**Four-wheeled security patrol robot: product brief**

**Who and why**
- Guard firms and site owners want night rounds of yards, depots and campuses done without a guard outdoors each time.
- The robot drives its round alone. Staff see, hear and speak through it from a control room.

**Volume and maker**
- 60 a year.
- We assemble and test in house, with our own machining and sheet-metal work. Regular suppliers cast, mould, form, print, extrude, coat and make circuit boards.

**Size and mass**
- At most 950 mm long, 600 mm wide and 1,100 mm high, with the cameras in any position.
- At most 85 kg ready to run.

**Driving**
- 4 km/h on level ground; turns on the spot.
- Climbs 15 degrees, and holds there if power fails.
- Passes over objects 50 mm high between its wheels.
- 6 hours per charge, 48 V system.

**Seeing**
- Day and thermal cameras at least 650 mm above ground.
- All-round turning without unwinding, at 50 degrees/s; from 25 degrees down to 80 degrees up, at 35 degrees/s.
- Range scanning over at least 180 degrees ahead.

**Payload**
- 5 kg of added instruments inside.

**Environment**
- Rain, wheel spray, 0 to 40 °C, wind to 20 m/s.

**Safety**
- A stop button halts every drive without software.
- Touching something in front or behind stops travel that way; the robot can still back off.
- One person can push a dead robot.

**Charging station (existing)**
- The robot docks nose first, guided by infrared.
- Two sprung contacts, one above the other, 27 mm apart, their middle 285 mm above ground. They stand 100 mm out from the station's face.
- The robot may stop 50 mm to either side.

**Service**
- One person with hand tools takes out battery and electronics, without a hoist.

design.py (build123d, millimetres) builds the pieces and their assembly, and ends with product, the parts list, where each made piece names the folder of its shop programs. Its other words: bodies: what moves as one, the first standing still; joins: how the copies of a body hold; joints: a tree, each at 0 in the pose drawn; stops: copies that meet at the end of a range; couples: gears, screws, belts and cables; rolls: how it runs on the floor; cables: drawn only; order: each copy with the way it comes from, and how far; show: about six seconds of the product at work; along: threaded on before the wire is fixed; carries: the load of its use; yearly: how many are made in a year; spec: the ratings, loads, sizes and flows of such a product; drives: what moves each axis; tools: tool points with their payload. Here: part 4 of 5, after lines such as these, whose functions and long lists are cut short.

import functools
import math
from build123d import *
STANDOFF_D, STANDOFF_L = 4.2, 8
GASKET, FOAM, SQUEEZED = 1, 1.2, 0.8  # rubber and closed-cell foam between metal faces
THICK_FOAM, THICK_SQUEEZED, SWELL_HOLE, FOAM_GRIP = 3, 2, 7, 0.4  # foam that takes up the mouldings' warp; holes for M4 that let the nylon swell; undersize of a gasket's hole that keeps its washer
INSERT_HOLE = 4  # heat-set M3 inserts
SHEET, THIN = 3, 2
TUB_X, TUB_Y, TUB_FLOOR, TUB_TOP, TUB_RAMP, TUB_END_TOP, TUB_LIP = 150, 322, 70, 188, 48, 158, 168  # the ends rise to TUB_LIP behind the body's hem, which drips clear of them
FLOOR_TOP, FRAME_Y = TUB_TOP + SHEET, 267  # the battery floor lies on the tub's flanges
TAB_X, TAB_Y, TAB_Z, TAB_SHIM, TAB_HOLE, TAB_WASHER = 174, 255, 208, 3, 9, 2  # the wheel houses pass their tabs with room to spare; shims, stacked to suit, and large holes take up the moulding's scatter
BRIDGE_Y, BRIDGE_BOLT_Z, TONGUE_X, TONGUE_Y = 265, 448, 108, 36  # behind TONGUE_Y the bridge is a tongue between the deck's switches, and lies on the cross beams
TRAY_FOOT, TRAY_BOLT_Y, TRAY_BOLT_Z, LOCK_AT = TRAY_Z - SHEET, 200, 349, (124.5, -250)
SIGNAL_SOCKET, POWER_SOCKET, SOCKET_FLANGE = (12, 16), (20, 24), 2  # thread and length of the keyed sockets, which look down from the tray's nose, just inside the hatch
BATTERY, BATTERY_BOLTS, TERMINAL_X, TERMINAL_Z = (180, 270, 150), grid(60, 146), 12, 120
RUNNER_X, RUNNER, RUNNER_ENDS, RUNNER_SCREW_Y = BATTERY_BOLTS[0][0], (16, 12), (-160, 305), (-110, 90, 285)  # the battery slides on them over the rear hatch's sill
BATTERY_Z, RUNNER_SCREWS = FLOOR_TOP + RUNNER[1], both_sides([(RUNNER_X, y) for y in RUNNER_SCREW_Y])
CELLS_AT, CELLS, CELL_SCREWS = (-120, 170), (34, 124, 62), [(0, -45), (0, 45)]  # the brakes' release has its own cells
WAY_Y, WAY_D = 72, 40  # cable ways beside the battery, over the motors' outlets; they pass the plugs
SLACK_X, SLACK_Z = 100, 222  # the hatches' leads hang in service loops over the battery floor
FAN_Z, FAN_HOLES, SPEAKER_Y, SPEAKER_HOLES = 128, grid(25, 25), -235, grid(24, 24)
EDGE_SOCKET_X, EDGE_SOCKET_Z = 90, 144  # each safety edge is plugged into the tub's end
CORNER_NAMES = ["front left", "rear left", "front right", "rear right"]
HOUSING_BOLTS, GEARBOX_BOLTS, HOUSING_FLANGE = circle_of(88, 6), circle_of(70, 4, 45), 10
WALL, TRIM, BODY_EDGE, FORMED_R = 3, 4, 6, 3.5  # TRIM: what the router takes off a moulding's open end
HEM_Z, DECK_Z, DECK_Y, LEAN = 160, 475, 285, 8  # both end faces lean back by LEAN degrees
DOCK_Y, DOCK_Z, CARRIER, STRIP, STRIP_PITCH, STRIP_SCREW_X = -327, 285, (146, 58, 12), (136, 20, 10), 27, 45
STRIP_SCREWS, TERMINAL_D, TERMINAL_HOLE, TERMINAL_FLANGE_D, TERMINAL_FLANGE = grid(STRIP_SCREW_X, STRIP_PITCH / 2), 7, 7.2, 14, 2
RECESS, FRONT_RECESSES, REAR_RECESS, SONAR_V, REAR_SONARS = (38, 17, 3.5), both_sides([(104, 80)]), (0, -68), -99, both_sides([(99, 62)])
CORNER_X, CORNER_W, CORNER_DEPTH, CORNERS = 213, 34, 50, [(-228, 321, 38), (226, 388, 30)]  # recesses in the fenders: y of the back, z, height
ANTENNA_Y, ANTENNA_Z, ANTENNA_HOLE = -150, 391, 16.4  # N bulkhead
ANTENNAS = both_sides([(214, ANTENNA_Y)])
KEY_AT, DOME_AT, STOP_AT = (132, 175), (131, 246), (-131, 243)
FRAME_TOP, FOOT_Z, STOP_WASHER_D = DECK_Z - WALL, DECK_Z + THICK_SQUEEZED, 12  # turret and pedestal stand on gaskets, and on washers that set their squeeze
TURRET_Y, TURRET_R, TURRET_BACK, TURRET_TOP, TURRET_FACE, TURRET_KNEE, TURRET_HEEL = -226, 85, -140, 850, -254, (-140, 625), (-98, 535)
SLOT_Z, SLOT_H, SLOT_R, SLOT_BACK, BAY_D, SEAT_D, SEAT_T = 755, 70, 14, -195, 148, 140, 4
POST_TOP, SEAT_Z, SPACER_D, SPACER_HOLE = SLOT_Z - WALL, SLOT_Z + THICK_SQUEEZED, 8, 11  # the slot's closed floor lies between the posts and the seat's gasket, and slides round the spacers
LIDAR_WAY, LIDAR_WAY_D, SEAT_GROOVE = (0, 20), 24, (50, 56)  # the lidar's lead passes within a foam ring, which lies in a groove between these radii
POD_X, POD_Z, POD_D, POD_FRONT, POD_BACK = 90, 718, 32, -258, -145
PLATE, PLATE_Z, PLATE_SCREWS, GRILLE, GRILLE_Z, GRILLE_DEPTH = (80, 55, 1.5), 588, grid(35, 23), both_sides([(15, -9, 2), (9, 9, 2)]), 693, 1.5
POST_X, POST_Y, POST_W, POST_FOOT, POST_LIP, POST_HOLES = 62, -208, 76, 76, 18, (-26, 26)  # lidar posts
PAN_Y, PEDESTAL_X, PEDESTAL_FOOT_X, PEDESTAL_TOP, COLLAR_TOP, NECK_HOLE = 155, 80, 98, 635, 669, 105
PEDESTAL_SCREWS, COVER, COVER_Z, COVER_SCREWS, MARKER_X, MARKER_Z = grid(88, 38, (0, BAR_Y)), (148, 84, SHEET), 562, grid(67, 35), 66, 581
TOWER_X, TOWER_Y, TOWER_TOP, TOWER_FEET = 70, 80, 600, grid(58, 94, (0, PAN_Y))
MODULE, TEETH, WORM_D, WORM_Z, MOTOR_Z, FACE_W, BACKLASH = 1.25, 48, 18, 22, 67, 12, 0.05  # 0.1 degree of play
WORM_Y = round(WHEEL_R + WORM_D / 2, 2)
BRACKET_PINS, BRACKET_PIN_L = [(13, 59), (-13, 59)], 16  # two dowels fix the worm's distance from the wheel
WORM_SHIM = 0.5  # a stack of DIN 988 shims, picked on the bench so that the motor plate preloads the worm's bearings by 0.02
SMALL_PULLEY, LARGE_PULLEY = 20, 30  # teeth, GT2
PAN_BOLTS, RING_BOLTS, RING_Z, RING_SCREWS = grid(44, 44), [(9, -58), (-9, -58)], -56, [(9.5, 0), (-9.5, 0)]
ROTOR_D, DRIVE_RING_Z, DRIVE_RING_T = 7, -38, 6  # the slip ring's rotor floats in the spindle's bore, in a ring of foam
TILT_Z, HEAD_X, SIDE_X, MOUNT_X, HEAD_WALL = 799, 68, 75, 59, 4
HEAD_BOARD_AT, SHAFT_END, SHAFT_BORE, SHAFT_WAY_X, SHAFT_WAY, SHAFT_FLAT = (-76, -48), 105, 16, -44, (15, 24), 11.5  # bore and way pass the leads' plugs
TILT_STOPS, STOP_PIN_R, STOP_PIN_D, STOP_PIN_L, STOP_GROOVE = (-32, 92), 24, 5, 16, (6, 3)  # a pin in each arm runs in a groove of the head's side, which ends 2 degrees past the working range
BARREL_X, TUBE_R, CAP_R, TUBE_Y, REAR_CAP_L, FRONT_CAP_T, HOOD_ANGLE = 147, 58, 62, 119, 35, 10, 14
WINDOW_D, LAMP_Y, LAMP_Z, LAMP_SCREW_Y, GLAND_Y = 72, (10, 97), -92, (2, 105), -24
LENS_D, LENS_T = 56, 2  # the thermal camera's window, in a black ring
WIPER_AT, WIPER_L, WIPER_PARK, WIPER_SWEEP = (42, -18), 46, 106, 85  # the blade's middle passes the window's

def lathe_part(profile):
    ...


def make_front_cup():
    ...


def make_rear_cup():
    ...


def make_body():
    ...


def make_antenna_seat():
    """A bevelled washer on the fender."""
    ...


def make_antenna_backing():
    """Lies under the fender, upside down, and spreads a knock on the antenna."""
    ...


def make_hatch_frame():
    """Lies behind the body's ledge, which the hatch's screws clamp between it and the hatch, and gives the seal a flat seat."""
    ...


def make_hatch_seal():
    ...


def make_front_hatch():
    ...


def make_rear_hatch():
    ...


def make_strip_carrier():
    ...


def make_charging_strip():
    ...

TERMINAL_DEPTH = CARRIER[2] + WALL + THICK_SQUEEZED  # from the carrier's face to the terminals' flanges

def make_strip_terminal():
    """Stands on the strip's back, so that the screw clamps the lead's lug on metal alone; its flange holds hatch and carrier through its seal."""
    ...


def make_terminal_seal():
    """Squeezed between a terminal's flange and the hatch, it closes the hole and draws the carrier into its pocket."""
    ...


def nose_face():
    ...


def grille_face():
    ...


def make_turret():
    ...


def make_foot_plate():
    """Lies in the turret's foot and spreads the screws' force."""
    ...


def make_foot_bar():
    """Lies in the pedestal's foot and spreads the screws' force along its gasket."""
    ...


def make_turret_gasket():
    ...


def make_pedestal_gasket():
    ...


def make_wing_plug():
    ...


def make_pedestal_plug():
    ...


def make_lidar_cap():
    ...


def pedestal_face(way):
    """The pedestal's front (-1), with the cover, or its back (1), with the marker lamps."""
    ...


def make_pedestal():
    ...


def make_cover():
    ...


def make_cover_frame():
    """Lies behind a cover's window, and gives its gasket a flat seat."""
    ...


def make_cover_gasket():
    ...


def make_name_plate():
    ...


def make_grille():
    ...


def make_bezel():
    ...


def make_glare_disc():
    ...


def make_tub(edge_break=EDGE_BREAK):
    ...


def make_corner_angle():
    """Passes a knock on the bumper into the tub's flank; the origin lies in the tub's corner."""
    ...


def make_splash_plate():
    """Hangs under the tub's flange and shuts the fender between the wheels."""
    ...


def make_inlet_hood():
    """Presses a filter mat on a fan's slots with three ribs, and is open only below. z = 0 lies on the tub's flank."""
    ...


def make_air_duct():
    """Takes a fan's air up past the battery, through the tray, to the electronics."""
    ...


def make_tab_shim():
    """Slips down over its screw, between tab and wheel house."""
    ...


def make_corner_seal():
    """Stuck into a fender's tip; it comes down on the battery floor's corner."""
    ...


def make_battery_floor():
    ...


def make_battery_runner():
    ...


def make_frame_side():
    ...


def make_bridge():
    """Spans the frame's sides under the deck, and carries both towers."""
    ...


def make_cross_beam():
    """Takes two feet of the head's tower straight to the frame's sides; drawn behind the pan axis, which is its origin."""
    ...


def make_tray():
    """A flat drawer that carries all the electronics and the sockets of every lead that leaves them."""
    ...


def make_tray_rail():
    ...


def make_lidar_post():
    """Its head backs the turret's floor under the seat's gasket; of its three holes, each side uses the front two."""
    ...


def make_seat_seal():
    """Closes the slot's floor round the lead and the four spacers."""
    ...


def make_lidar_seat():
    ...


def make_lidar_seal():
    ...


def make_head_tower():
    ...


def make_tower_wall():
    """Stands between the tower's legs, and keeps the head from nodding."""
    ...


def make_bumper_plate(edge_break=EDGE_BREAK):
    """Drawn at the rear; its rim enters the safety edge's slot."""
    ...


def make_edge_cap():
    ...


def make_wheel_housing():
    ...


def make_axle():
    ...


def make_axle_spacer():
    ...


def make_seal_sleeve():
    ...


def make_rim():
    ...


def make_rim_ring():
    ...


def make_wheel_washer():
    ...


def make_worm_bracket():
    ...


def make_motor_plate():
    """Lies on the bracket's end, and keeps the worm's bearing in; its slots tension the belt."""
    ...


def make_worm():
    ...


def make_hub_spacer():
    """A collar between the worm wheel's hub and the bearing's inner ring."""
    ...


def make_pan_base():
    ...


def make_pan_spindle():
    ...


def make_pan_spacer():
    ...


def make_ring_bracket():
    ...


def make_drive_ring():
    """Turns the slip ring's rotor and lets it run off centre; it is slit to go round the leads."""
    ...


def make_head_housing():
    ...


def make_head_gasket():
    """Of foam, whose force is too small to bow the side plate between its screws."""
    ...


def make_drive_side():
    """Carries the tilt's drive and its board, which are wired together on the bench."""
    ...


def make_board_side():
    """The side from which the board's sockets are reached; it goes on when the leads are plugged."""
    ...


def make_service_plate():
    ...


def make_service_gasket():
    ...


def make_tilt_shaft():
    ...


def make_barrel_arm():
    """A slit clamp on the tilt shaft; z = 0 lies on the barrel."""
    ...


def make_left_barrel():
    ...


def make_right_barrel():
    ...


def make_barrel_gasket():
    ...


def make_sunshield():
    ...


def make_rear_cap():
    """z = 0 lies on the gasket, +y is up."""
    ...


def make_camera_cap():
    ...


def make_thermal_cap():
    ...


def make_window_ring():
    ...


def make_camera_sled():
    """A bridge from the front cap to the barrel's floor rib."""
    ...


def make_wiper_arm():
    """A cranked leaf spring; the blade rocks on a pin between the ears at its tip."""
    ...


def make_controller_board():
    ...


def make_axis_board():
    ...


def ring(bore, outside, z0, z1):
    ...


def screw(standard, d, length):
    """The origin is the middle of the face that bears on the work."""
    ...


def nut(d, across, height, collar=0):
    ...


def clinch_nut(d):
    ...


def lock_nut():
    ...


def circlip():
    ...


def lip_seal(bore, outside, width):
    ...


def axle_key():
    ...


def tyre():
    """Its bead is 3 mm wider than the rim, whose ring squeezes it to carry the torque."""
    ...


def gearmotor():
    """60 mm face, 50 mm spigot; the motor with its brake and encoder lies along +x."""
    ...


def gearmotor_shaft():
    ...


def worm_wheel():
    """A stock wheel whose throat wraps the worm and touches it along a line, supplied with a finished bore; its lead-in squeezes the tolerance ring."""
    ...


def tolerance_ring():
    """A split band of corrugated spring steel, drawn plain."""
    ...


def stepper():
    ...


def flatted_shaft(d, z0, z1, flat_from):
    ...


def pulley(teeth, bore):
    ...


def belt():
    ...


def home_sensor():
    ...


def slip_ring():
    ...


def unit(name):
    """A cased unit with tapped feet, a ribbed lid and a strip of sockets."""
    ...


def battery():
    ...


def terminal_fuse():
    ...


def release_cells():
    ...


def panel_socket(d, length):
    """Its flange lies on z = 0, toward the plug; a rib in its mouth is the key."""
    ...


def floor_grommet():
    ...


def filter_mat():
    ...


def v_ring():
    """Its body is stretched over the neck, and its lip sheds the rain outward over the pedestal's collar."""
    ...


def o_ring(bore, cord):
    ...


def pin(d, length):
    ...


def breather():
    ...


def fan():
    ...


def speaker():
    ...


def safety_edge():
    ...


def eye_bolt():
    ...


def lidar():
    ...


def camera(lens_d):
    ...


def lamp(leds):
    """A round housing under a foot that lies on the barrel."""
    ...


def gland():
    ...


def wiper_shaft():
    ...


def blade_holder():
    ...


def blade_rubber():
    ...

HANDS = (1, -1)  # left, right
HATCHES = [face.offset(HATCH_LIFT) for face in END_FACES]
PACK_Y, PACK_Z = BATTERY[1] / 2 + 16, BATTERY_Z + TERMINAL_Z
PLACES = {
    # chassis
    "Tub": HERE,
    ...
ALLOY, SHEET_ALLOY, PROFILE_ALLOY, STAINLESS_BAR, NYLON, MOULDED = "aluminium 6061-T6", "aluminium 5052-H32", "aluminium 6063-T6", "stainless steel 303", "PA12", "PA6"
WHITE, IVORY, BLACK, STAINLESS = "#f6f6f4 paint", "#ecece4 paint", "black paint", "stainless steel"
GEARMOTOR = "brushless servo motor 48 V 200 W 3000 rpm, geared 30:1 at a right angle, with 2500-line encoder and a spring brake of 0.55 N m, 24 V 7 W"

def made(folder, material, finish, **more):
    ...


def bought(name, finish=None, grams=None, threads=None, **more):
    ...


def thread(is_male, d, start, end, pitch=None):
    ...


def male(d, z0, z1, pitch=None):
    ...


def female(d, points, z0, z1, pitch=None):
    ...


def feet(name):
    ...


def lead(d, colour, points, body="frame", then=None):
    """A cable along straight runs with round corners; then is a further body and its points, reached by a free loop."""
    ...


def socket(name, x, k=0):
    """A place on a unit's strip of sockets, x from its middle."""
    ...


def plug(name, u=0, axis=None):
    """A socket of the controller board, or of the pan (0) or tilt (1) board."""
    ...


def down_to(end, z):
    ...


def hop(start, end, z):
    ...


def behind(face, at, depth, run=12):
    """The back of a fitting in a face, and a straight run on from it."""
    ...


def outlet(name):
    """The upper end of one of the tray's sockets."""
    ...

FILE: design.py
def plugged(name, d, colour, run):
    """A lead that ends from below in one of the tray's sockets."""
    return lead(d, colour, [*run, *down_to((*outlet(name)[:2], TRAY_FOOT - SOCKET_FLANGE), run[-1][2])])


def from_hatch(name, d, colour, run, hand=0):
    """A lead with a loop that lets its hatch be set down before it is unplugged; from a low fitting, the loop swings out to one hand."""
    x, y, z = run[-1]
    low = min(z, SLACK_Z)
    return plugged(name, d, colour, [*run, *[(x, y, low)] * (z > low), *[(hand * SLACK_X, v, low) for v in (y, outlet(name)[1]) if hand]])


def alley(x, y, z):
    """Forward between the frame's side and the battery and air duct."""
    return [(x, y, z), (x, -175, z)]


def from_tub(hand, way, lane, start, z):
    """Up through a grommet in the floor, and forward."""
    x, (x0, y, low) = hand * (110, 120, 128)[lane], start[-1]
    return [*start, *[(x, y, low)] * (x != x0), (x, y, z), *(alley(hand * 136, 34, z) if way > 0 else [(x, -175, z)])]


def from_above(hand, lane, start):
    """Forward between the tray's units and the frame's side, and down before the rail's end, clear of the drawer's way."""
    x, y, z = hand * (139 + 4 * (lane % 2)), -BRIDGE_Y - 6 * (1 + lane // 2), 380 + 6 * lane
    return [*start, (x, start[-1][1], z), (x, y, z), (x, y, 322 - 4 * lane)]


def from_turret(hand, lane, start):
    """Down through the bridge's window, and over to the side."""
    x, y, _ = start[-1]
    return from_above(hand, lane, [*start, (x, y, 452), (hand * 139, y, 452)])


def edge_socket(way, depth):
    """A place on the axis of a safety edge's socket, depth inside the tub's end."""
    return (way * EDGE_SOCKET_X, way * (TUB_Y - depth), EDGE_SOCKET_Z)


def in_head(x, y, z):
    return (x, PAN_Y + y, TILT_Z + z)


def to_tilt_board(name, x):
    return [(x, *plug(name, axis=1)[1:]), plug(name, axis=1)]


def from_barrel(hand, v, start, name, x, d):
    """From a unit in a barrel along the tilt shaft's bore, out of its side way, and in a loop to the board; v is its place in the bundle."""
    way = SHAFT_WAY_X + 3 * hand
    return lead(d, "grey", [*start, in_head(hand * 125, 0, v), in_head(way, 0, v), in_head(way, -26, v)], "barrels",
                ("head", [in_head(x, -60, 45), in_head(x, -82, 45), (x, PAN_Y - 82, plug(name, axis=1)[2]), *to_tilt_board(name, x + 30)]))


def from_lamp(hand):
    x, y, z = hand * BARREL_X, PAN_Y + GLAND_Y, TILT_Z + LAMP_Z
    return [(x + 9, PAN_Y + 1, z), (x + 9, y + 20, z), (x, y, z), (x, y, TILT_Z - 14)]


def from_camera(hand):
    return [in_head(hand * (BARREL_X + 16), 15, 0), in_head(hand * (BARREL_X + 16), 0, 0)]


def from_slip_ring(v, name, z):
    return [(0, PAN_Y + v, TOWER_TOP + RING_Z + 27), (0, PAN_Y + v, z), (0, PAN_Y - 38, z), *to_tilt_board(name, 24)]


RING_FOOT, STRIP_BACK = TOWER_TOP + RING_Z - 8, DOCK_Y + TERMINAL_DEPTH + TERMINAL_FLANGE + 4
QUARTERS = list(zip(CORNER_NAMES, [(hand, way) for hand in HANDS for way in (-1, 1)]))
SIDE_NAMES = list(zip(("left", "right"), HANDS))
TRAY_LEADS = [lead(d, colour, hop(start, end, z)) for d, colour, start, end, z in [  # all of these leave with the drawer, under the cross beams
    (6, "red", outlet("battery plus"), socket("Contactor", -12), 432), (6, "black", outlet("battery minus"), socket("Motor driver", -46), 428),
    (6, "red", socket("Contactor", 4), socket("Motor driver", -25, 1), 432),
    *[(5, colour, socket("Motor driver", x, 1), socket("Motor driver", x), 426) for colour, x in (("black", -37), ("red", -2))],
    *[(5, "red", socket("Contactor", x), socket("Branch fuse", -18, k), 427) for k, x in enumerate((-17, -20))],
    (3, "red", socket("Branch fuse", 18), outlet("main switch"), 424), (3, "red", outlet("main switch"), socket("Converter 12 V", 27), 421),
    (3, "black", socket("Motor driver", 45), socket("Converter 24 V", 18), 420), (5, "black", socket("Converter 12 V", 10), socket("Converter 24 V", 10), 422),
    (3, "red", socket("Converter 12 V", 20), socket("Precharge resistor", -5), 415), (3, "red", socket("Precharge resistor", 5), socket("Motor driver", -18, 1), 419),
    (4, "black", socket("Converter 24 V", -24), plug("supply"), 422),
    (4, "black", socket("Converter 12 V", -26), socket("Computer", 20), 433), (4, "black", socket("Converter 12 V", -18), socket("Router", 40), 422),
    (5, "red", outlet("strips"), socket("Charge relay", 8), 430), (5, "red", socket("Charge relay", -2), socket("Branch fuse", 18, 1), 423),
    (5, "black", outlet("strips"), socket("Motor driver", -30), 424), (2, "black", outlet("strips"), socket("Charge relay", 14), 426), (3, "yellow", plug("dock"), socket("Charge relay", -12), 420),
    *[(7, "orange", outlet(f"{name} motor"), socket("Motor driver", 36 if hand > 0 else 12, way > 0), 431) for name, (hand, way) in QUARTERS],
    *[(3, "orange", outlet(f"{name} motor"), plug(f"{name} brake"), 425) for name in CORNER_NAMES],
    (3, "red", outlet("cells"), plug("cells"), 428), (3, "red", outlet("main switch"), plug("release"), 428),
    *[(d, "yellow", outlet(name), plug(name), 430) for d, name in ((4, "stop"), (3, "front edge"), (3, "rear edge"))], (3, "yellow", plug("contactor"), socket("Contactor", 16), 424),
    (4, "purple", plug("computer"), socket("Computer", 30), 433), (4, "purple", socket("Computer", 4), socket("Motor driver", -10), 433),
    (4, "purple", socket("Motor driver", 22), socket("Motor driver", 22, 1), 430), (4, "purple", socket("Motor driver", -12, 1), plug("drivers"), 420), (4, "purple", plug("head"), plug("bus in", axis=0), 400),
    (3, "grey", plug("inertial unit"), socket("Inertial unit", -10), 406), (4, "blue", socket("Computer", -40), socket("Router", -30), 433),
    *[(4, "blue", plug(name, axis=0), socket("Router", x), z) for name, x, z in (("zoom", 32, 415), ("thermal", 10, 418))],
    *[(3, "grey", outlet(name), plug(name), 427) for name in ("left fan", "right fan", "turret lamps", "pedestal lamps", "front hatch", "rear hatch", *[f"{name} corner" for name in CORNER_NAMES])],
    *[(d, colour, outlet(name), socket("Computer", x), 433) for d, colour, name, x in ((3, "grey", "battery data", -6), (3, "grey", "speaker", -48), (3, "grey", "microphone", 10), (4, "black", "nose camera", 38))],
    *[(d, "black", outlet(name), socket("Router", x), 431) for d, name, x in ((3, "left antenna", -12), (3, "right antenna", -20), (3, "satellite", 22), (6, "lidar", 0))]]]
CHASSIS_LEADS = [
    *[plugged(name, d, colour, [start, (start[0], 200, start[2]), *alley(x, 200, start[2])]) for name, d, colour, start, x in (
        ("battery plus", 6, "red", (TERMINAL_X, PACK_Y + 12, PACK_Z - 16), 130), ("battery minus", 6, "black", (-TERMINAL_X, PACK_Y, PACK_Z), -130), ("battery data", 3, "grey", (0, PACK_Y, PACK_Z), -138))],
    lead(6, "green", [(-20, PACK_Y, PACK_Z), *[(x, PACK_Y + 40, z) for x, z in ((-20, PACK_Z), (-RUNNER_X, PACK_Z - 30), (-RUNNER_X, BATTERY_Z + 8))], (-RUNNER_X, PACK_Y, BATTERY_Z + 8)]),  # bonds the chassis at a battery screw
    *[plugged(f"{name} motor", 7, "orange", from_tub(hand, way, 0, [(hand * 70, way * WAY_Y, 159.5)], 290)) for name, (hand, way) in QUARTERS],
    plugged("cells", 4, "red", [(*CELLS_AT, FLOOR_TOP + CELLS[2]), (*CELLS_AT, 275), *alley(-128, 120, 275)]),
    *[lead(3, "black", [(way * EDGE_SOCKET_X, way * 377, 131.5), edge_socket(way, -35), edge_socket(way, -SOCKET_FLANGE)]) for way in (-1, 1)],
    *[plugged(name, 3, "yellow", from_tub(way, way, 1, [edge_socket(way, SIGNAL_SOCKET[1]), edge_socket(way, 45), (way * 120, way * 230, TUB_LIP), (way * 120, way * WAY_Y, TUB_LIP)], 280))
      for way, name in ((-1, "front edge"), (1, "rear edge"))],
    *[plugged(f"{name} fan", 3, "grey", from_tub(hand, -1, 2, [(hand * 128, -30, 154), (hand * 128, -WAY_Y, 154)], 298)) for name, hand in SIDE_NAMES],
    plugged("speaker", 3, "grey", from_tub(1, -1, 1, [(0, SPEAKER_Y, TUB_FLOOR + 29), (0, SPEAKER_Y, TUB_LIP), (120, SPEAKER_Y, TUB_LIP), (120, -WAY_Y, TUB_LIP)], 272))]
BODY_LEADS = [
    *[from_hatch("strips", 5, colour, [(pole * STRIP_SCREW_X, y, DOCK_Z + pole * STRIP_PITCH / 2) for y in (STRIP_BACK, -270)], 1) for colour, pole in (("red", 1), ("black", -1))],
    *[from_hatch("front hatch", 3, "grey", [*run, *[(0.7 * run[1][0], y, run[1][2]) for y in (run[1][1], -286)]]) for run in [behind(HATCHES[0], at, 22, 10) for at in FRONT_RECESSES]],
    from_hatch("front hatch", 3, "grey", behind(HATCHES[0], (0, SONAR_V), 14, 20), -1),
    *[from_hatch("rear hatch", 3, "grey", behind(HATCHES[1], at, 20)) for at in REAR_SONARS],
    from_hatch("rear hatch", 3, "grey", behind(HATCHES[1], REAR_RECESS, 22, 20), 1),
    *[plugged(f"{name} corner", 3, "grey", [(hand * CORNER_X, y - way * 14, z), (hand * CORNER_X, way * 130, z), (hand * CORNER_X, way * 110, 300), *alley(hand * (141 + 2 * way), way * 110, 300)])
      for name, (hand, way) in QUARTERS for y, z, _ in [CORNERS[way > 0]]],
    *[plugged(f"{name} antenna", 3, "black", [(x, y, ANTENNA_Z - 20), (x, y, 312), *alley(hand * 125, y, 312)]) for (name, hand), (x, y) in zip(SIDE_NAMES, ANTENNAS)],
    *[plugged(name, d, colour, from_above(hand, lane, [(*at, DECK_Z - depth), (*at, 418)])) for name, d, colour, hand, lane, at, depth in (
        ("main switch", 5, "red", 1, 1, KEY_AT, 34), ("satellite", 3, "black", 1, 3, DOME_AT, 16), ("stop", 4, "yellow", -1, 1, STOP_AT, 42))]]
TOWER_LEADS = [
    plugged("lidar", 6, "black", from_turret(1, 0, [(LIDAR_WAY[0], TURRET_Y + LIDAR_WAY[1], SEAT_Z + SEAT_T)])),
    plugged("nose camera", 4, "black", from_turret(1, 2, behind(nose_face(), (0, 0), 24, 24))),
    plugged("microphone", 3, "grey", from_turret(-1, 0, [*behind(grille_face(), (0, 0), 8.5, 20), (-12, -228, GRILLE_Z)])),
    *[plugged("turret lamps", 2.3, "grey", from_turret(-1, 2, [(hand * POD_X, POD_FRONT + 14, POD_Z), (hand * POD_X, POST_Y + 3 * hand, POD_Z), (hand * 25, POST_Y + 3 * hand, POD_Z)])) for hand in HANDS],
    *[plugged("pedestal lamps", 2.3, "grey", from_above(-1, 3, [*run, (*run[1][:2], 530), *[(hand * 25, y, z) for y, z in ((run[1][1], 530), (224, 530), (224, 495), (208, 480), (208, 446))], (-139, 160 + 3 * hand, 446)]))
      for hand in HANDS for run in [behind(pedestal_face(1), (-hand * MARKER_X, 0), 14, 9)]],
    *[lead(4, colour, hop(plug(name, axis=0), (x, PAN_Y, RING_FOOT), z)) for colour, name, x, z in (("purple", "bus out", 2.5, 456), ("blue", "video", -2.5, 451))],
    lead(3.5, "black", hop(plug("motor", axis=0), (0, PAN_Y + WORM_Y, TOWER_TOP - SHEET - MOTOR_Z - 21), 457)),
    *[lead(3, "grey", [*down_to(plug(name, axis=0), 453)[::-1], (50, y, 453), (50, y, z), (30, y, z)]) for name, y, z in (("encoder", PAN_Y + WORM_Y, 530), ("home", PAN_Y, 588))]]
HEAD_LEADS = [
    lead(4, "purple", from_slip_ring(-2, "bus in", 715), "head"), lead(4, "blue", from_slip_ring(2, "video", 722), "head"),
    lead(3.5, "black", [*to_tilt_board("motor", -14)[::-1], in_head(-14, -100, -74), in_head(-14, 10, -74), in_head(-14, 10, -WORM_Y - 21)], "head"),
    lead(3, "grey", [*to_tilt_board("encoder", -8)[::-1], in_head(-8, -60, -74), in_head(-8, -60, -WORM_Y), in_head(-8, -30, -WORM_Y)], "head"),
    lead(3, "grey", [*to_tilt_board("home", 32)[::-1], in_head(32, -90, -60), in_head(32, -90, 26), in_head(51, -60, 26), in_head(51, -25, 26), in_head(51, -25, 6)], "head"),
    from_barrel(1, 0, from_camera(1), "zoom", -16, 4.5), from_barrel(-1, 0, from_camera(-1), "thermal", -22, 4.5),
    from_barrel(1, -4.2, from_lamp(1), "lamp", -10, 3.5),
    from_barrel(1, 4.2, [(BARREL_X + WIPER_AT[0], y, TILT_Z + WIPER_AT[1]) for y in (PAN_Y + TUBE_Y + SQUEEZED - 42, PAN_Y)], "wiper", -4, 3.5),
    lead(3.5, "grey", [*from_lamp(-1), (-BARREL_X, PAN_Y + 15, TILT_Z - 14)], "barrels")]

if __name__ == "__main__":
    assembly = Compound(children=[
        *[place * piece for piece in [make_tub()] for place in PLACES["Tub"]],  # Tub
        *[place * piece for piece in [make_corner_angle()] for place in PLACES["Corner angle"]],  # Corner angle
        *[place * piece for piece in [clinch_nut(6)] for place in PLACES["Bumper nut"]],  # Bumper nut
        *[place * piece for piece in [clinch_nut(4)] for place in PLACES["Bumper small nut"]],  # Bumper small nut
        *[place * piece for piece in [eye_bolt()] for place in PLACES["Tow eye"]],  # Tow eye
        *[place * piece for piece in [nut(6, 10, 5.2, 1.8)] for place in PLACES["Tow eye nut"]],  # Tow eye nut
        *[place * piece for piece in [fan()] for place in PLACES["Fan"]],  # Fan
        *[place * piece for piece in [screw("TAPPING", 3.5, 13)] for place in PLACES["Fan screw"]],  # Fan screw
        *[place * piece for piece in [filter_mat()] for place in PLACES["Filter mat"]],  # Filter mat
        *[place * piece for piece in [make_inlet_hood()] for place in PLACES["Inlet hood"]],  # Inlet hood
        *[place * piece for piece in [clinch_nut(4)] for place in PLACES["Hood nut"]],  # Hood nut
        *[place * piece for piece in [screw("ISO7380", 4, 10)] for place in PLACES["Hood screw"]],  # Hood screw
        *[place * piece for piece in [speaker()] for place in PLACES["Speaker"]],  # Speaker
        *[place * piece for piece in [screw("TAPPING", 3.5, 13)] for place in PLACES["Speaker screw"]],  # Speaker screw
        *[place * piece for piece in [make_battery_floor()] for place in PLACES["Battery floor"]],  # Battery floor
        *[place * piece for piece in [make_battery_runner()] for place in PLACES["Battery runner"]],  # Battery runner
        *[place * piece for piece in [screw("ISO7380", 5, 12)] for place in PLACES["Runner screw"]],  # Runner screw
        *[place * piece for piece in [floor_grommet()] for place in PLACES["Floor grommet"]],  # Floor grommet
        *[place * piece for piece in [release_cells()] for place in PLACES["Release cells"]],  # Release cells
        *[place * piece for piece in [screw("ISO7380", 4, 8)] for place in PLACES["Cells screw"]],  # Cells screw
        *[place * piece for piece in [make_air_duct()] for place in PLACES["Air duct"]],  # Air duct
        *[place * piece for piece in [clinch_nut(4)] for place in PLACES["Duct nut"]],  # Duct nut
        *[place * piece for piece in [screw("ISO7380", 4, 10)] for place in PLACES["Duct screw"]],  # Duct screw
        *[place * piece for piece in [clinch_nut(5)] for place in PLACES["Tab nut"]],  # Tab nut
        *[place * piece for piece in [battery()] for place in PLACES["Battery"]],  # Battery
        *[place * piece for piece in [screw("ISO4762", 6, 12)] for place in PLACES["Battery screw"]],  # Battery screw
        *[place * piece for piece in [terminal_fuse()] for place in PLACES["Fuse"]],  # Fuse
        *[place * piece for piece in [screw("ISO4762", 6, 20)] for place in PLACES["Fuse screw"]],  # Fuse screw
        *[place * piece for piece in [make_frame_side()] for place in PLACES["Frame side"]],  # Frame side
        *[place * piece for piece in [clinch_nut(5)] for place in PLACES["Frame nut"]],  # Frame nut
        *[place * piece for piece in [make_bridge()] for place in PLACES["Bridge"]],  # Bridge
        *[place * piece for piece in [make_cross_beam()] for place in PLACES["Cross beam"]],  # Cross beam
        *[place * piece for piece in [clinch_nut(5)] for place in PLACES["Bridge nut"]],  # Bridge nut
        *[place * piece for piece in [screw("ISO7380", 5, 8)] for place in PLACES["Bridge screw"]],  # Bridge screw
        *[place * piece for piece in [make_splash_plate()] for place in PLACES["Splash plate"]],  # Splash plate
        *[place * piece for piece in [screw("ISO4762", 5, 16)] for place in PLACES["Frame screw"]],  # Frame screw
        *[place * piece for piece in [clinch_nut(5)] for place in PLACES["Tower nut"]],  # Tower nut
        *[place * piece for piece in [clinch_nut(4)] for place in PLACES["Deck nut"]],  # Deck nut
        *[place * piece for piece in [make_bumper_plate()] for place in PLACES["Bumper plate"]],  # Bumper plate
        *[place * piece for piece in [screw("ISO4762", 6, 16)] for place in PLACES["Bumper bolt"]],  # Bumper bolt
        *[place * piece for piece in [screw("ISO7380", 4, 10)] for place in PLACES["Bumper screw"]],  # Bumper screw
        *[place * piece for piece in [safety_edge()] for place in PLACES["Safety edge"]],  # Safety edge
        *[place * piece for piece in [make_edge_cap()] for place in PLACES["Edge cap"]],  # Edge cap
        *[place * piece for piece in [make_tray_rail()] for place in PLACES["Tray rail"]],  # Tray rail
        *[place * piece for piece in [clinch_nut(4)] for place in PLACES["Tray nut"]],  # Tray nut
        *[place * piece for piece in [screw("ISO7380", 4, 8)] for place in PLACES["Tray screw"]],  # Tray screw
        *[place * piece for piece in [make_tray()] for place in PLACES["Tray"]],  # Tray
        *[place * piece for piece in [clinch_nut(4)] for place in PLACES["Drawer nut"]],  # Drawer nut
        *[place * piece for piece in [screw("ISO7380", 4, 10)] for place in PLACES["Drawer screw"]],  # Drawer screw
        *[place * piece for piece in [panel_socket(*SIGNAL_SOCKET)] for place in PLACES["Signal socket"]],  # Signal socket
        *[place * piece for piece in [ring(SIGNAL_SOCKET[0], 16, 0, 3)] for place in PLACES["Signal nut"]],  # Signal nut
        *[place * piece for piece in [panel_socket(*POWER_SOCKET)] for place in PLACES["Power socket"]],  # Power socket
        *[place * piece for piece in [ring(POWER_SOCKET[0], 25, 0, 4)] for place in PLACES["Power nut"]],  # Power nut
        *[place * piece for piece in [unit("Computer")] for place in PLACES["Computer"]],  # Computer
        *[place * piece for piece in [unit("Router")] for place in PLACES["Router"]],  # Router
        *[place * piece for piece in [unit("Inertial unit")] for place in PLACES["Inertial unit"]],  # Inertial unit
        *[place * piece for piece in [unit("Motor driver")] for place in PLACES["Motor driver"]],  # Motor driver
        *[place * piece for piece in [unit("Converter 24 V")] for place in PLACES["Converter 24 V"]],  # Converter 24 V
        *[place * piece for piece in [unit("Converter 12 V")] for place in PLACES["Converter 12 V"]],  # Converter 12 V
        *[place * piece for piece in [unit("Contactor")] for place in PLACES["Contactor"]],  # Contactor
        *[place * piece for piece in [unit("Charge relay")] for place in PLACES["Charge relay"]],  # Charge relay
        *[place * piece for piece in [unit("Precharge resistor")] for place in PLACES["Precharge resistor"]],  # Precharge resistor
        *[place * piece for piece in [unit("Branch fuse")] for place in PLACES["Branch fuse"]],  # Branch fuse
        *[place * piece for piece in [screw("ISO7380", 4, 8)] for place in PLACES["Unit screw"]],  # Unit screw
        *[place * piece for piece in [ring(3, STANDOFF_D, 0, STANDOFF_L)] for place in PLACES["Standoff"]],  # Standoff
        *[place * piece for piece in [make_controller_board()] for place in PLACES["Controller board"]],  # Controller board
        *[place * piece for piece in [make_axis_board()] for place in PLACES["Axis board"]],  # Axis board
        *[place * piece for piece in [screw("ISO4762", 3, 6)] for place in PLACES["Board screw"]],  # Board screw
        *[place * piece for piece in [make_wheel_housing()] for place in PLACES["Wheel housing"]],  # Wheel housing
        *[place * piece for piece in [screw("ISO4762", 6, 12)] for place in PLACES["Housing screw"]],  # Housing screw
        *[place * piece for piece in [ring(32, 47, 0, 14)] for place in PLACES["Wheel bearing outer"]],  # Wheel bearing outer
        *[place * piece for piece in [ring(20, 28.6, 0, 14)] for place in PLACES["Wheel bearing inner"]],  # Wheel bearing inner
        *[place * piece for piece in [make_axle()] for place in PLACES["Axle"]],  # Axle
        *[place * piece for piece in [make_axle_spacer()] for place in PLACES["Axle spacer"]],  # Axle spacer
        *[place * piece for piece in [circlip()] for place in PLACES["Circlip"]],  # Circlip
        *[place * piece for piece in [make_seal_sleeve()] for place in PLACES["Seal sleeve"]],  # Seal sleeve
        *[place * piece for piece in [lip_seal(25, 47, 7)] for place in PLACES["Axle seal"]],  # Axle seal
        *[place * piece for piece in [axle_key()] for place in PLACES["Key"]],  # Key
        *[place * piece for piece in [gearmotor()] for place in PLACES["Gearmotor"]],  # Gearmotor
        *[place * piece for piece in [gearmotor_shaft()] for place in PLACES["Gearmotor shaft"]],  # Gearmotor shaft
        *[place * piece for piece in [screw("ISO4762", 5, 20)] for place in PLACES["Gearbox screw"]],  # Gearbox screw
        *[place * piece for piece in [make_rim()] for place in PLACES["Rim"]],  # Rim
        *[place * piece for piece in [tyre()] for place in PLACES["Tyre"]],  # Tyre
        *[place * piece for piece in [make_rim_ring()] for place in PLACES["Rim ring"]],  # Rim ring
        *[place * piece for piece in [screw("ISO7380", 4, 12)] for place in PLACES["Rim screw"]],  # Rim screw
        *[place * piece for piece in [make_wheel_washer()] for place in PLACES["Wheel washer"]],  # Wheel washer
        *[place * piece for piece in [nut(12, 18, 10.8, 3.6)] for place in PLACES["Wheel nut"]],  # Wheel nut
        *[place * piece for piece in [make_body()] for place in PLACES["Body"]],  # Body
        *[place * piece for piece in [make_tab_shim()] for place in PLACES["Tab shim"]],  # Tab shim
        *[place * piece for piece in [ring(5.3, 15, 0, TAB_WASHER)] for place in PLACES["Tab washer"]],  # Tab washer
        *[place * piece for piece in [screw("ISO7380", 5, 16)] for place in PLACES["Tab screw"]],  # Tab screw
        *[place * piece for piece in [make_corner_seal()] for place in PLACES["Corner seal"]],  # Corner seal
        *[place * piece for piece in [make_hatch_frame()] for place in PLACES["Hatch frame"]],  # Hatch frame
        *[place * piece for piece in [clinch_nut(4)] for place in PLACES["Hatch nut"]],  # Hatch nut
        *[place * piece for piece in [clinch_nut(3)] for place in PLACES["Hem nut"]],  # Hem nut
        *[place * piece for piece in [make_hatch_seal()] for place in PLACES["Hatch seal"]],  # Hatch seal
        *[place * piece for piece in [make_front_hatch()] for place in PLACES["Front hatch"]],  # Front hatch
        *[place * piece for piece in [make_rear_hatch()] for place in PLACES["Rear hatch"]],  # Rear hatch
        *[place * piece for piece in [screw("ISO7380", 4, 12)] for place in PLACES["Hatch screw"]],  # Hatch screw
        *[place * piece for piece in [screw("ISO7380", 3, 12)] for place in PLACES["Hem screw"]],  # Hem screw
        *[place * piece for piece in [make_strip_carrier()] for place in PLACES["Strip carrier"]],  # Strip carrier
        *[place * piece for piece in [make_charging_strip()] for place in PLACES["Charging strip"]],  # Charging strip
        *[place * piece for piece in [make_terminal_seal()] for place in PLACES["Terminal seal"]],  # Terminal seal
        *[place * piece for piece in [make_strip_terminal()] for place in PLACES["Strip terminal"]],  # Strip terminal
        *[place * piece for piece in [screw("ISO4762", 4, 16)] for place in PLACES["Strip screw"]],  # Strip screw
        *[place * piece for piece in [lathe_part([(0, -22), (4, -22), (4, -4, 2), (0, -4)])] for place in PLACES["Dock receiver"]],  # Dock receiver
        *[place * piece for piece in [lathe_part([(0, -14), (8, -14), (8, 11.5, 1), (0, 11.5)])] for place in PLACES["Front sonar"]],  # Front sonar
        *[place * piece for piece in [lathe_part([(0, -20), (17, -20), (17, 0), (21, 0), (21, 1.5, -1), (0, 1.5)])] for place in PLACES["Rear sonar"]],  # Rear sonar
        *[place * piece for piece in [make_front_cup()] for place in PLACES["Front cup"]],  # Front cup
        *[place * piece for piece in [make_rear_cup()] for place in PLACES["Rear cup"]],  # Rear cup
        *[place * piece for piece in [lathe_part([(0, -14), (4, -14), (4, 6, 1), (0, 6)])] for place in PLACES["Corner sensor"]],  # Corner sensor
        *[place * piece for piece in [lathe_part([(0, -20), (8, -20), (8, 0), (14, 0), (14, 3, -1), (11, 3), (11, 85, -1), (8.5, 85), (8.5, 92), (10, 92), (10, 105), (0, 105)])] for place in PLACES["Antenna base"]],  # Antenna base
        *[place * piece for piece in [lathe_part([(0, 105), (9.5, 105), (9.5, 286), (11, 286), (11, 303, 1.5), (0, 303)])] for place in PLACES["Antenna"]],  # Antenna
        *[place * piece for piece in [make_antenna_seat()] for place in PLACES["Antenna seat"]],  # Antenna seat
        *[place * piece for piece in [make_antenna_backing()] for place in PLACES["Antenna backing"]],  # Antenna backing
        *[place * piece for piece in [nut(16, 20, 4)] for place in PLACES["Antenna nut"]],  # Antenna nut
        *[place * piece for piece in [lathe_part([(0, -34), (9.5, -34), (9.5, 0), (12.5, 0), (12.5, 3, -1), (8, 3), (8, 6), (11.5, 6), (11.5, 16, 2), (0, 16)])] for place in PLACES["Main switch"]],  # Main switch
        *[place * piece for piece in [nut(19, 23, 4)] for place in PLACES["Main switch nut"]],  # Main switch nut
        *[place * piece for piece in [lathe_part([(0, -16), (6, -16), (6, 0), (26, 0), (26, 5, 2), (23, 5), (23, 30, 22), (0, 30)])] for place in PLACES["Satellite antenna"]],  # Satellite antenna
        *[place * piece for piece in [nut(12, 17, 4)] for place in PLACES["Satellite nut"]],  # Satellite nut
        *[place * piece for piece in [lathe_part([(0, -42), (11, -42), (11, 0), (15, 0), (15, 17, -1), (0, 17)])] for place in PLACES["Stop switch"]],  # Stop switch
        *[place * piece for piece in [lathe_part([(0, 17), (10, 17), (10, 20), (19, 23), (19, 33, 4), (0, 33)])] for place in PLACES["Stop button"]],  # Stop button
        *[place * piece for piece in [nut(22, 26, 5)] for place in PLACES["Stop nut"]],  # Stop nut

        *[place * piece for piece in [make_lidar_post()] for place in PLACES["Lidar post"]],  # Lidar post
        *[place * piece for piece in [clinch_nut(4)] for place in PLACES["Post nut"]],  # Post nut
        *[place * piece for piece in [screw("ISO4762", 5, 12)] for place in PLACES["Tower screw"]],  # Tower screw
        *[place * piece for piece in [make_turret_gasket()] for place in PLACES["Turret gasket"]],  # Turret gasket
        *[place * piece for piece in [make_pedestal_gasket()] for place in PLACES["Pedestal gasket"]],  # Pedestal gasket
        *[place * piece for piece in [ring(4.3, STOP_WASHER_D, 0, THICK_SQUEEZED)] for place in PLACES["Stop washer"]],  # Stop washer
        *[place * piece for piece in [ring(4.3, STOP_WASHER_D, 0, THICK_SQUEEZED)] for place in PLACES["Pedestal washer"]],  # Pedestal washer
        *[place * piece for piece in [make_turret()] for place in PLACES["Turret"]],  # Turret
        *[place * piece for piece in [ring(3, INSERT_HOLE, -WALL, 0)] for place in PLACES["Insert"]],  # Insert
        *[place * piece for piece in [make_foot_plate()] for place in PLACES["Foot plate"]],  # Foot plate
        *[place * piece for piece in [screw("ISO4762", 4, 25)] for place in PLACES["Wing screw"]],  # Wing screw
        *[place * piece for piece in [make_wing_plug()] for place in PLACES["Wing plug"]],  # Wing plug
        *[place * piece for piece in [screw("ISO7380", 3, 10)] for place in PLACES["Skirt screw"]],  # Skirt screw
        *[place * piece for piece in [lathe_part([(0, -24), (15, -24), (15, -7), (22, -7), (22, -WALL), (18, -WALL), (18, 6), (16, 6), (10, 9, 14), (0, 9)])] for place in PLACES["Nose camera"]],  # Nose camera
        *[place * piece for piece in [make_bezel()] for place in PLACES["Bezel"]],  # Bezel
        *[place * piece for piece in [make_name_plate()] for place in PLACES["Name plate"]],  # Name plate
        *[place * piece for piece in [screw("ISO7380", 3, 6)] for place in PLACES["Name plate screw"]],  # Name plate screw
        *[place * piece for piece in [lathe_part([(0, -7), (5, -7), (5, 0), (0, 0)])] for place in PLACES["Microphone"]],  # Microphone
        *[place * piece for piece in [make_grille()] for place in PLACES["Grille"]],  # Grille
        *[place * piece for piece in [lathe_part([(0, -14), (6, -14), (6, 0), (8, 0), (8, 2, -0.5), (3.5, 2), (3.5, 1), (0, 1)])] for place in PLACES["Marker lamp"]],  # Marker lamp
        *[place * piece for piece in [make_lidar_seat()] for place in PLACES["Lidar seat"]],  # Lidar seat
        *[place * piece for piece in [ring(4.3, SPACER_D, 0, SEAT_Z - POST_TOP)] for place in PLACES["Seat spacer"]],  # Seat spacer
        *[place * piece for piece in [make_seat_seal()] for place in PLACES["Seat seal"]],  # Seat seal
        *[place * piece for piece in [make_lidar_seal()] for place in PLACES["Lidar seal"]],  # Lidar seal
        *[place * piece for piece in [screw("ISO10642", 4, 16)] for place in PLACES["Seat screw"]],  # Seat screw
        *[place * piece for piece in [lidar()] for place in PLACES["Lidar"]],  # Lidar
        *[place * piece for piece in [screw("ISO7380", 3, 8)] for place in PLACES["Lidar screw"]],  # Lidar screw
        *[place * piece for piece in [make_lidar_cap()] for place in PLACES["Lidar cap"]],  # Lidar cap
        *[place * piece for piece in [make_glare_disc()] for place in PLACES["Glare disc"]],  # Glare disc
        *[place * piece for piece in [screw("TAPPING", 2.9, 13)] for place in PLACES["Cap screw"]],  # Cap screw
        *[place * piece for piece in [make_pedestal()] for place in PLACES["Pedestal"]],  # Pedestal
        *[place * piece for piece in [make_foot_bar()] for place in PLACES["Foot bar"]],  # Foot bar
        *[place * piece for piece in [screw("ISO4762", 4, 20)] for place in PLACES["Pedestal screw"]],  # Pedestal screw
        *[place * piece for piece in [make_pedestal_plug()] for place in PLACES["Pedestal plug"]],  # Pedestal plug
        *[place * piece for piece in [v_ring()] for place in PLACES["Neck seal"]],  # Neck seal
        *[place * piece for piece in [make_cover_frame()] for place in PLACES["Cover frame"]],  # Cover frame
        *[place * piece for piece in [clinch_nut(3)] for place in PLACES["Cover nut"]],  # Cover nut
        *[place * piece for piece in [make_cover_gasket()] for place in PLACES["Cover gasket"]],  # Cover gasket
        *[place * piece for piece in [make_cover()] for place in PLACES["Cover"]],  # Cover
        *[place * piece for piece in [screw("ISO7380", 3, 12)] for place in PLACES["Cover screw"]],  # Cover screw
        *[place * piece for piece in [make_head_tower()] for place in PLACES["Head tower"]],  # Head tower
        *[place * piece for piece in [make_tower_wall()] for place in PLACES["Tower wall"]],  # Tower wall
        *[place * piece for piece in [clinch_nut(4)] for place in PLACES["Wall nut"]],  # Wall nut
        *[place * piece for piece in [screw("ISO7380", 4, 8)] for place in PLACES["Wall screw"]],  # Wall screw
        *[place * piece for piece in [make_pan_base()] for place in PLACES["Pan base"]],  # Pan base
        *[place * piece for piece in [screw("ISO4762", 6, 12)] for place in PLACES["Base screw"]],  # Base screw
        *[place * piece for piece in [ring(35.4, 47, 0, 12)] for place in PLACES["Pan bearing outer"]],  # Pan bearing outer
        *[place * piece for piece in [ring(25, 32, 0, 12)] for place in PLACES["Pan bearing inner"]],  # Pan bearing inner
        *[place * piece for piece in [make_pan_spacer()] for place in PLACES["Pan spacer"]],  # Pan spacer
        *[place * piece for piece in [lip_seal(50, 62, 7)] for place in PLACES["Pan seal"]],  # Pan seal
        *[place * piece for piece in [make_pan_spindle()] for place in PLACES["Pan spindle"]],  # Pan spindle
        *[place * piece for piece in [pin(4, 12)] for place in PLACES["Dowel"]],  # Dowel
        *[place * piece for piece in [lock_nut()] for place in PLACES["Lock nut"]],  # Lock nut
        *[place * piece for piece in [make_ring_bracket()] for place in PLACES["Ring bracket"]],  # Ring bracket
        *[place * piece for piece in [screw("ISO4762", 3, 12)] for place in PLACES["Ring bracket screw"]],  # Ring bracket screw
        *[place * piece for piece in [slip_ring()] for place in PLACES["Slip ring stator"]],  # Slip ring stator
        *[place * piece for piece in [lathe_part([(0, 13.2), (ROTOR_D / 2, 13.2), (ROTOR_D / 2, 27), (0, 27)])] for place in PLACES["Slip ring rotor"]],  # Slip ring rotor
        *[place * piece for piece in [make_drive_ring()] for place in PLACES["Drive ring"]],  # Drive ring
        *[place * piece for piece in [screw("ISO4762", 2.5, 5)] for place in PLACES["Slip ring screw"]],  # Slip ring screw
        *[place * piece for piece in [worm_wheel()] for place in PLACES["Worm wheel"]],  # Worm wheel
        *[place * piece for piece in [tolerance_ring()] for place in PLACES["Tolerance ring"]],  # Tolerance ring
        *[place * piece for piece in [make_hub_spacer()] for place in PLACES["Hub spacer"]],  # Hub spacer
        *[place * piece for piece in [screw("ISO4026", 4, 6)] for place in PLACES["Hub screw"]],  # Hub screw
        *[place * piece for piece in [lathe_part([(0, 0), (2, 0), (2, 2), (0, 2)])] for place in PLACES["Magnet"]],  # Magnet
        *[place * piece for piece in [home_sensor()] for place in PLACES["Home sensor"]],  # Home sensor
        *[place * piece for piece in [screw("ISO4762", 3, 10)] for place in PLACES["Home screw"]],  # Home screw
        *[place * piece for piece in [make_worm_bracket()] for place in PLACES["Worm bracket"]],  # Worm bracket
        *[place * piece for piece in [screw("ISO4762", 5, 16)] for place in PLACES["Bracket screw"]],  # Bracket screw
        *[place * piece for piece in [pin(4, BRACKET_PIN_L)] for place in PLACES["Bracket pin"]],  # Bracket pin
        *[place * piece for piece in [make_worm()] for place in PLACES["Worm"]],  # Worm
        *[place * piece for piece in [ring(14.7, 22, 0, 7)] for place in PLACES["Worm bearing outer"]],  # Worm bearing outer
        *[place * piece for piece in [ring(8, 12.5, 0, 7)] for place in PLACES["Worm bearing inner"]],  # Worm bearing inner
        *[place * piece for piece in [ring(16, 21.9, 0, WORM_SHIM)] for place in PLACES["Worm shim"]],  # Worm shim
        *[place * piece for piece in [make_motor_plate()] for place in PLACES["Motor plate"]],  # Motor plate
        *[place * piece for piece in [screw("ISO7380", 4, 10)] for place in PLACES["Motor plate screw"]],  # Motor plate screw
        *[place * piece for piece in [stepper()] for place in PLACES["Stepper"]],  # Stepper
        *[place * piece for piece in [flatted_shaft(5, -11, 24, 6)] for place in PLACES["Stepper rotor"]],  # Stepper rotor
        *[place * piece for piece in [screw("ISO7380", 3, 6)] for place in PLACES["Stepper screw"]],  # Stepper screw
        *[place * piece for piece in [pulley(LARGE_PULLEY, 8)] for place in PLACES["Worm pulley"]],  # Worm pulley
        *[place * piece for piece in [pulley(SMALL_PULLEY, 5)] for place in PLACES["Motor pulley"]],  # Motor pulley
        *[place * piece for piece in [screw("ISO4026", 3, 6)] for place in PLACES["Pulley screw"]],  # Pulley screw
        *[place * piece for piece in [belt()] for place in PLACES["Belt"]],  # Belt
        *[place * piece for piece in [make_head_housing()] for place in PLACES["Head housing"]],  # Head housing
        *[place * piece for piece in [pin(4, 12)] for place in PLACES["Side pin"]],  # Side pin
        *[place * piece for piece in [make_service_gasket()] for place in PLACES["Service gasket"]],  # Service gasket
        *[place * piece for piece in [make_service_plate()] for place in PLACES["Service plate"]],  # Service plate
        *[place * piece for piece in [screw("ISO7380", 2.5, 6)] for place in PLACES["Service screw"]],  # Service screw
        *[place * piece for piece in [breather()] for place in PLACES["Vent"]],  # Vent
        *[place * piece for piece in [make_head_gasket()] for place in PLACES["Head gasket"]],  # Head gasket
        *[place * piece for piece in [make_drive_side()] for place in PLACES["Drive side"]],  # Drive side
        *[place * piece for piece in [make_board_side()] for place in PLACES["Board side"]],  # Board side
        *[place * piece for piece in [screw("ISO7380", 4, 12)] for place in PLACES["Side screw"]],  # Side screw
        *[place * piece for piece in [ring(30.6, 37, 0, 7)] for place in PLACES["Tilt bearing outer"]],  # Tilt bearing outer
        *[place * piece for piece in [ring(25, 28.8, 0, 7)] for place in PLACES["Tilt bearing inner"]],  # Tilt bearing inner
        *[place * piece for piece in [lip_seal(25, 35, 4)] for place in PLACES["Tilt seal"]],  # Tilt seal
        *[place * piece for piece in [make_tilt_shaft()] for place in PLACES["Tilt shaft"]],  # Tilt shaft
        *[place * piece for piece in [make_barrel_arm()] for place in PLACES["Barrel arm"]],  # Barrel arm
        *[place * piece for piece in [screw("ISO4762", 4, 16)] for place in PLACES["Arm screw"]],  # Arm screw
        *[place * piece for piece in [screw("ISO4762", 5, 30)] for place in PLACES["Pinch screw"]],  # Pinch screw
        *[place * piece for piece in [pin(STOP_PIN_D, STOP_PIN_L)] for place in PLACES["Stop pin"]],  # Stop pin
        *[place * piece for piece in [make_left_barrel()] for place in PLACES["Left barrel"]],  # Left barrel
        *[place * piece for piece in [make_right_barrel()] for place in PLACES["Right barrel"]],  # Right barrel
        *[place * piece for piece in [o_ring(19, 1.5)] for place in PLACES["Shaft ring"]],  # Shaft ring
        *[place * piece for piece in [make_barrel_gasket()] for place in PLACES["Barrel gasket"]],  # Barrel gasket
        *[place * piece for piece in [make_rear_cap()] for place in PLACES["Rear cap"]],  # Rear cap
        *[place * piece for piece in [screw("ISO4762", 3, 40)] for place in PLACES["Rear cap screw"]],  # Rear cap screw
        *[place * piece for piece in [make_camera_cap()] for place in PLACES["Camera cap"]],  # Camera cap
        *[place * piece for piece in [make_thermal_cap()] for place in PLACES["Thermal cap"]],  # Thermal cap
        *[place * piece for piece in [screw("ISO7380", 3, 16)] for place in PLACES["Front cap screw"]],  # Front cap screw
        *[place * piece for piece in [lathe_part([(0, -3), (WINDOW_D / 2, -3), (WINDOW_D / 2, 0), (0, 0)])] for place in PLACES["Camera window"]],  # Camera window
        *[place * piece for piece in [make_window_ring()] for place in PLACES["Window ring"]],  # Window ring
        *[place * piece for piece in [lathe_part([(0, -LENS_T), (LENS_D / 2, -LENS_T), (LENS_D / 2, 0), (0, 0)])] for place in PLACES["Thermal window"]],  # Thermal window
        *[place * piece for piece in [make_camera_sled()] for place in PLACES["Camera sled"]],  # Camera sled
        *[place * piece for piece in [screw("ISO7380", 3, 8)] for place in PLACES["Sled screw"]],  # Sled screw
        *[place * piece for piece in [clinch_nut(3)] for place in PLACES["Tail nut"]],  # Tail nut
        *[place * piece for piece in [screw("ISO7380", 3, 8)] for place in PLACES["Tail screw"]],  # Tail screw
        *[place * piece for piece in [camera(48)] for place in PLACES["Zoom camera"]],  # Zoom camera
        *[place * piece for piece in [camera(40)] for place in PLACES["Thermal camera"]],  # Thermal camera
        *[place * piece for piece in [screw("ISO7380", 3, 6)] for place in PLACES["Camera screw"]],  # Camera screw
        *[place * piece for piece in [make_sunshield()] for place in PLACES["Sunshield"]],  # Sunshield
        *[place * piece for piece in [screw("ISO7380", 3, 6)] for place in PLACES["Shield screw"]],  # Shield screw
        *[place * piece for piece in [lamp(6)] for place in PLACES["Spotlight"]],  # Spotlight
        *[place * piece for piece in [lamp(0)] for place in PLACES["Sound pickup"]],  # Sound pickup
        *[place * piece for piece in [screw("ISO7380", 4, 8)] for place in PLACES["Lamp screw"]],  # Lamp screw
        *[place * piece for piece in [gland()] for place in PLACES["Gland"]],  # Gland
        *[place * piece for piece in [lathe_part([(0, -42), (8, -42), (8, 0), (4, 0), (4, 12), (2.05, 12), (2.05, 1.5), (0, 1.5)])] for place in PLACES["Wiper motor"]],  # Wiper motor
        *[place * piece for piece in [wiper_shaft()] for place in PLACES["Wiper shaft"]],  # Wiper shaft
        *[place * piece for piece in [make_wiper_arm()] for place in PLACES["Wiper arm"]],  # Wiper arm
        *[place * piece for piece in [nut(3, 5.5, 2.4, 1.6)] for place in PLACES["Wiper nut"]],  # Wiper nut
        *[place * piece for piece in [blade_holder()] for place in PLACES["Blade holder"]],  # Blade holder
        *[place * piece for piece in [pin(1.5, 8)] for place in PLACES["Blade pin"]],  # Blade pin
        *[place * piece for piece in [blade_rubber()] for place in PLACES["Wiper blade"]],  # Wiper blade
    ])

product = {
    "name": "Four-wheeled security patrol robot",
    "yearly": 60,
    "pieces": {
        "Tub": made("tub", SHEET_ALLOY, BLACK),
        "Corner angle": made("corner_angle", SHEET_ALLOY, "aluminium"),
        "Bumper nut": bought("CLINCH M6"),
        "Bumper small nut": bought("CLINCH M4"),
        "Tow eye": bought("eye bolt M6 x 16, stainless", STAINLESS, 25, male(6, 0, -16)),
        "Tow eye nut": bought("ISO7040 M6", STAINLESS),
        "Fan": bought("fan 60 x 25, 24 V 2 W", "black plastic", 70, material="PBT-GF30"),
        "Fan screw": bought("TAPPING 3.5x13", STAINLESS),
        "Filter mat": bought("washable filter mat 64 x 57 x 10, open-cell", "black rubber", 1.5, material="foam"),
        "Inlet hood": made("inlet_hood", NYLON, "black plastic"),
        "Hood nut": bought("CLINCH M4"),
        "Hood screw": bought("ISO7380 M4x10", "blackened steel"),
        "Speaker": bought("waterproof loudspeaker 4 ohm 10 W", "black plastic", 140, material="ABS"),
        "Speaker screw": bought("TAPPING 3.5x13", STAINLESS),
        "Battery floor": made("battery_floor", SHEET_ALLOY, "aluminium"),
        "Battery runner": made("battery_runner", PROFILE_ALLOY, "aluminium"),
        "Runner screw": bought("ISO7380 M5x12", STAINLESS),
        "Floor grommet": bought("rubber grommet 34 x 40 x 3", "black rubber", 4, material="rubber EPDM"),
        "Release cells": bought("alkaline battery 24 V 2.5 Ah, in a case with a 2 A fuse", "black plastic", 440, female(4, CELL_SCREWS, 0, 7)),
        "Cells screw": bought("ISO7380 M4x8", STAINLESS),
        "Air duct": made("air_duct", NYLON, "white plastic"),
        "Duct nut": bought("CLINCH M4"),
        "Duct screw": bought("ISO7380 M4x10", STAINLESS),
        "Tab nut": bought("CLINCH M5"),
        "Battery": bought("LiFePO4 battery pack 48 V 20 Ah with handle, protection board (BMS) that wakes on charge, thermistor and RS-485 port", "dark blue paint", 10000,
                          [thread(False, 6, (TERMINAL_X, PACK_Y, TERMINAL_Z), (TERMINAL_X, PACK_Y - 12, TERMINAL_Z))]),
        "Battery screw": bought("ISO4762 M6x12", STAINLESS),
        "Fuse": bought("battery terminal fuse 58 V 40 A, with cover", "red plastic", 30),
        "Fuse screw": bought("ISO4762 M6x20", STAINLESS),
        "Frame side": made("frame_side", SHEET_ALLOY, "aluminium"),
        "Frame nut": bought("CLINCH M5"),
        "Bridge": made("bridge", SHEET_ALLOY, "aluminium"),
        "Cross beam": made("cross_beam", SHEET_ALLOY, "aluminium"),
        "Bridge nut": bought("CLINCH M5"),
        "Bridge screw": bought("ISO7380 M5x8", STAINLESS),
        "Splash plate": made("splash_plate", SHEET_ALLOY, BLACK),
        "Frame screw": bought("ISO4762 M5x16", "blackened steel"),
        "Tower nut": bought("CLINCH M5"),
        "Deck nut": bought("CLINCH M4"),
        "Bumper plate": made("bumper_plate", "mild steel S235", BLACK),
        "Bumper bolt": bought("ISO4762 M6x16", STAINLESS),
        "Bumper screw": bought("ISO7380 M4x10", STAINLESS),
        "Safety edge": bought("safety edge switch with a normally closed contact chain, EPDM profile 26 mm, 24 V, with a plugged lead", "black rubber", 280, material="rubber EPDM"),
        "Edge cap": made("edge_cap", ALLOY, "aluminium"),
        "Tray rail": made("tray_rail", PROFILE_ALLOY, "aluminium"),
        "Tray nut": bought("CLINCH M4"),
        "Tray screw": bought("ISO7380 M4x8", STAINLESS),
        "Tray": made("tray", SHEET_ALLOY, "aluminium"),
        "Drawer nut": bought("CLINCH M4"),
        "Drawer screw": bought("ISO7380 M4x10", STAINLESS),
        "Signal socket": bought("sealed, keyed push-pull panel socket M12, with a coaxial insert or up to 8 ways of 4 A", "black plastic", 7, male(SIGNAL_SOCKET[0], 0, -SIGNAL_SOCKET[1], 1)),
        "Signal nut": bought("panel ring nut M12 x 1", "brass", 2, female(SIGNAL_SOCKET[0], [(0, 0)], 0, 3, 1)),
        "Power socket": bought("keyed push-pull panel socket M20, with one way of 60 A, or four of 15 A and 12 for signals", "black plastic", 24, male(POWER_SOCKET[0], 0, -POWER_SOCKET[1], 1)),
        "Power nut": bought("panel ring nut M20 x 1", "brass", 6, female(POWER_SOCKET[0], [(0, 0)], 0, 4, 1)),
        "Computer": bought("fanless computer with audio amplifier, 12 V 35 W", "dark grey paint", 1300, feet("Computer")),
        "Router": bought("Ethernet switch and radio router with GNSS receiver, 12 V 8 W", "blue paint", 380, feet("Router")),
        "Inertial unit": bought("inertial sensor unit, 5 V 0.3 W", "orange paint", 70, feet("Inertial unit")),
        "Motor driver": bought("dual brushless motor driver with safe-torque-off and forward and reverse limit inputs, CAN, 48 V 2 x 15 A", BLACK, 450, feet("Motor driver")),
        "Converter 24 V": bought("DC-DC converter 48 V to 24 V 6 A", "aluminium", 300, feet("Converter 24 V")),
        "Converter 12 V": bought("DC-DC converter 48 V to 12 V 8 A", "aluminium", 300, feet("Converter 12 V")),
        "Contactor": bought("contactor relay 48 V 60 A, coil 24 V 3 W", "black plastic", 260, feet("Contactor")),
        "Charge relay": bought("charge relay with blocking diode and a signal contact, 60 V 20 A, normally open, coil 48 V 2 W", "black plastic", 110, feet("Charge relay")),
        "Precharge resistor": bought("aluminium-clad resistor 100 ohm, for 25 W", "aluminium", 30, feet("Precharge resistor")),
        "Branch fuse": bought("fuse 58 V 10 A in a bolt-down holder", "red plastic", 50, feet("Branch fuse")),
        "Unit screw": bought("ISO7380 M4x8", STAINLESS),
        "Standoff": bought("STANDOFF M3x8"),
        "Controller board": made("controller_board", "FR4", "green plastic"),
        "Axis board": made("axis_board", "FR4", "green plastic"),
        "Board screw": bought("ISO4762 M3x6", STAINLESS),
        "Wheel housing": made("wheel_housing", ALLOY, "black anodised aluminium"),
        "Housing screw": bought("ISO4762 M6x12", STAINLESS),
        "Wheel bearing outer": bought("BEARING 6204"),
        "Wheel bearing inner": bought("BEARING 6204"),
        "Axle": made("axle", "steel C45", "blackened steel"),
        "Axle spacer": made("axle_spacer", STAINLESS_BAR, STAINLESS),
        "Circlip": bought("circlip DIN 472 47 x 1.75", "blackened steel", 7, material="spring steel", flexible=True),
        "Seal sleeve": made("seal_sleeve", STAINLESS_BAR, STAINLESS),
        "Axle seal": bought("shaft seal 25 x 47 x 7", "black rubber", 12, material="rubber NBR"),
        "Key": bought("parallel key DIN 6885 A 6 x 6 x 14", "steel", 4, material="steel C45"),
        "Gearmotor": bought(GEARMOTOR, "dark grey paint", 2950, female(5, GEARBOX_BOLTS, -SHEET, -SHEET - 12)),
        "Gearmotor shaft": bought(GEARMOTOR, "steel", 50),
        "Gearbox screw": bought("ISO4762 M5x20", STAINLESS),
        "Rim": made("rim", ALLOY, "#a8a8a4 paint", inside=BLACK),
        "Tyre": bought("foam-filled tyre 250 x 80", "black rubber", 1400, material="rubber NR"),
        "Rim ring": made("rim_ring", SHEET_ALLOY, BLACK),
        "Rim screw": bought("ISO7380 M4x12", STAINLESS),
        "Wheel washer": made("wheel_washer", "stainless steel 304", STAINLESS),
        "Wheel nut": bought("ISO7040 M12", STAINLESS),
        "Body": made("body", MOULDED, WHITE),
        "Tab shim": made("tab_shim", SHEET_ALLOY, "aluminium"),
        "Tab washer": bought("thick washer DIN 7349 M5, 5.3 x 15 x 2", STAINLESS, 2.4, material="stainless steel 304"),
        "Tab screw": bought("ISO7380 M5x16", STAINLESS),
        "Corner seal": made("corner_seal", "foam", "black rubber"),
        "Hatch frame": made("hatch_frame", SHEET_ALLOY, "aluminium"),
        "Hatch nut": bought("CLINCH M4"),
        "Hem nut": bought("CLINCH M3"),
        "Hatch seal": made("hatch_seal", "foam", "black rubber"),
        "Front hatch": made("front_hatch", "ABS", WHITE),
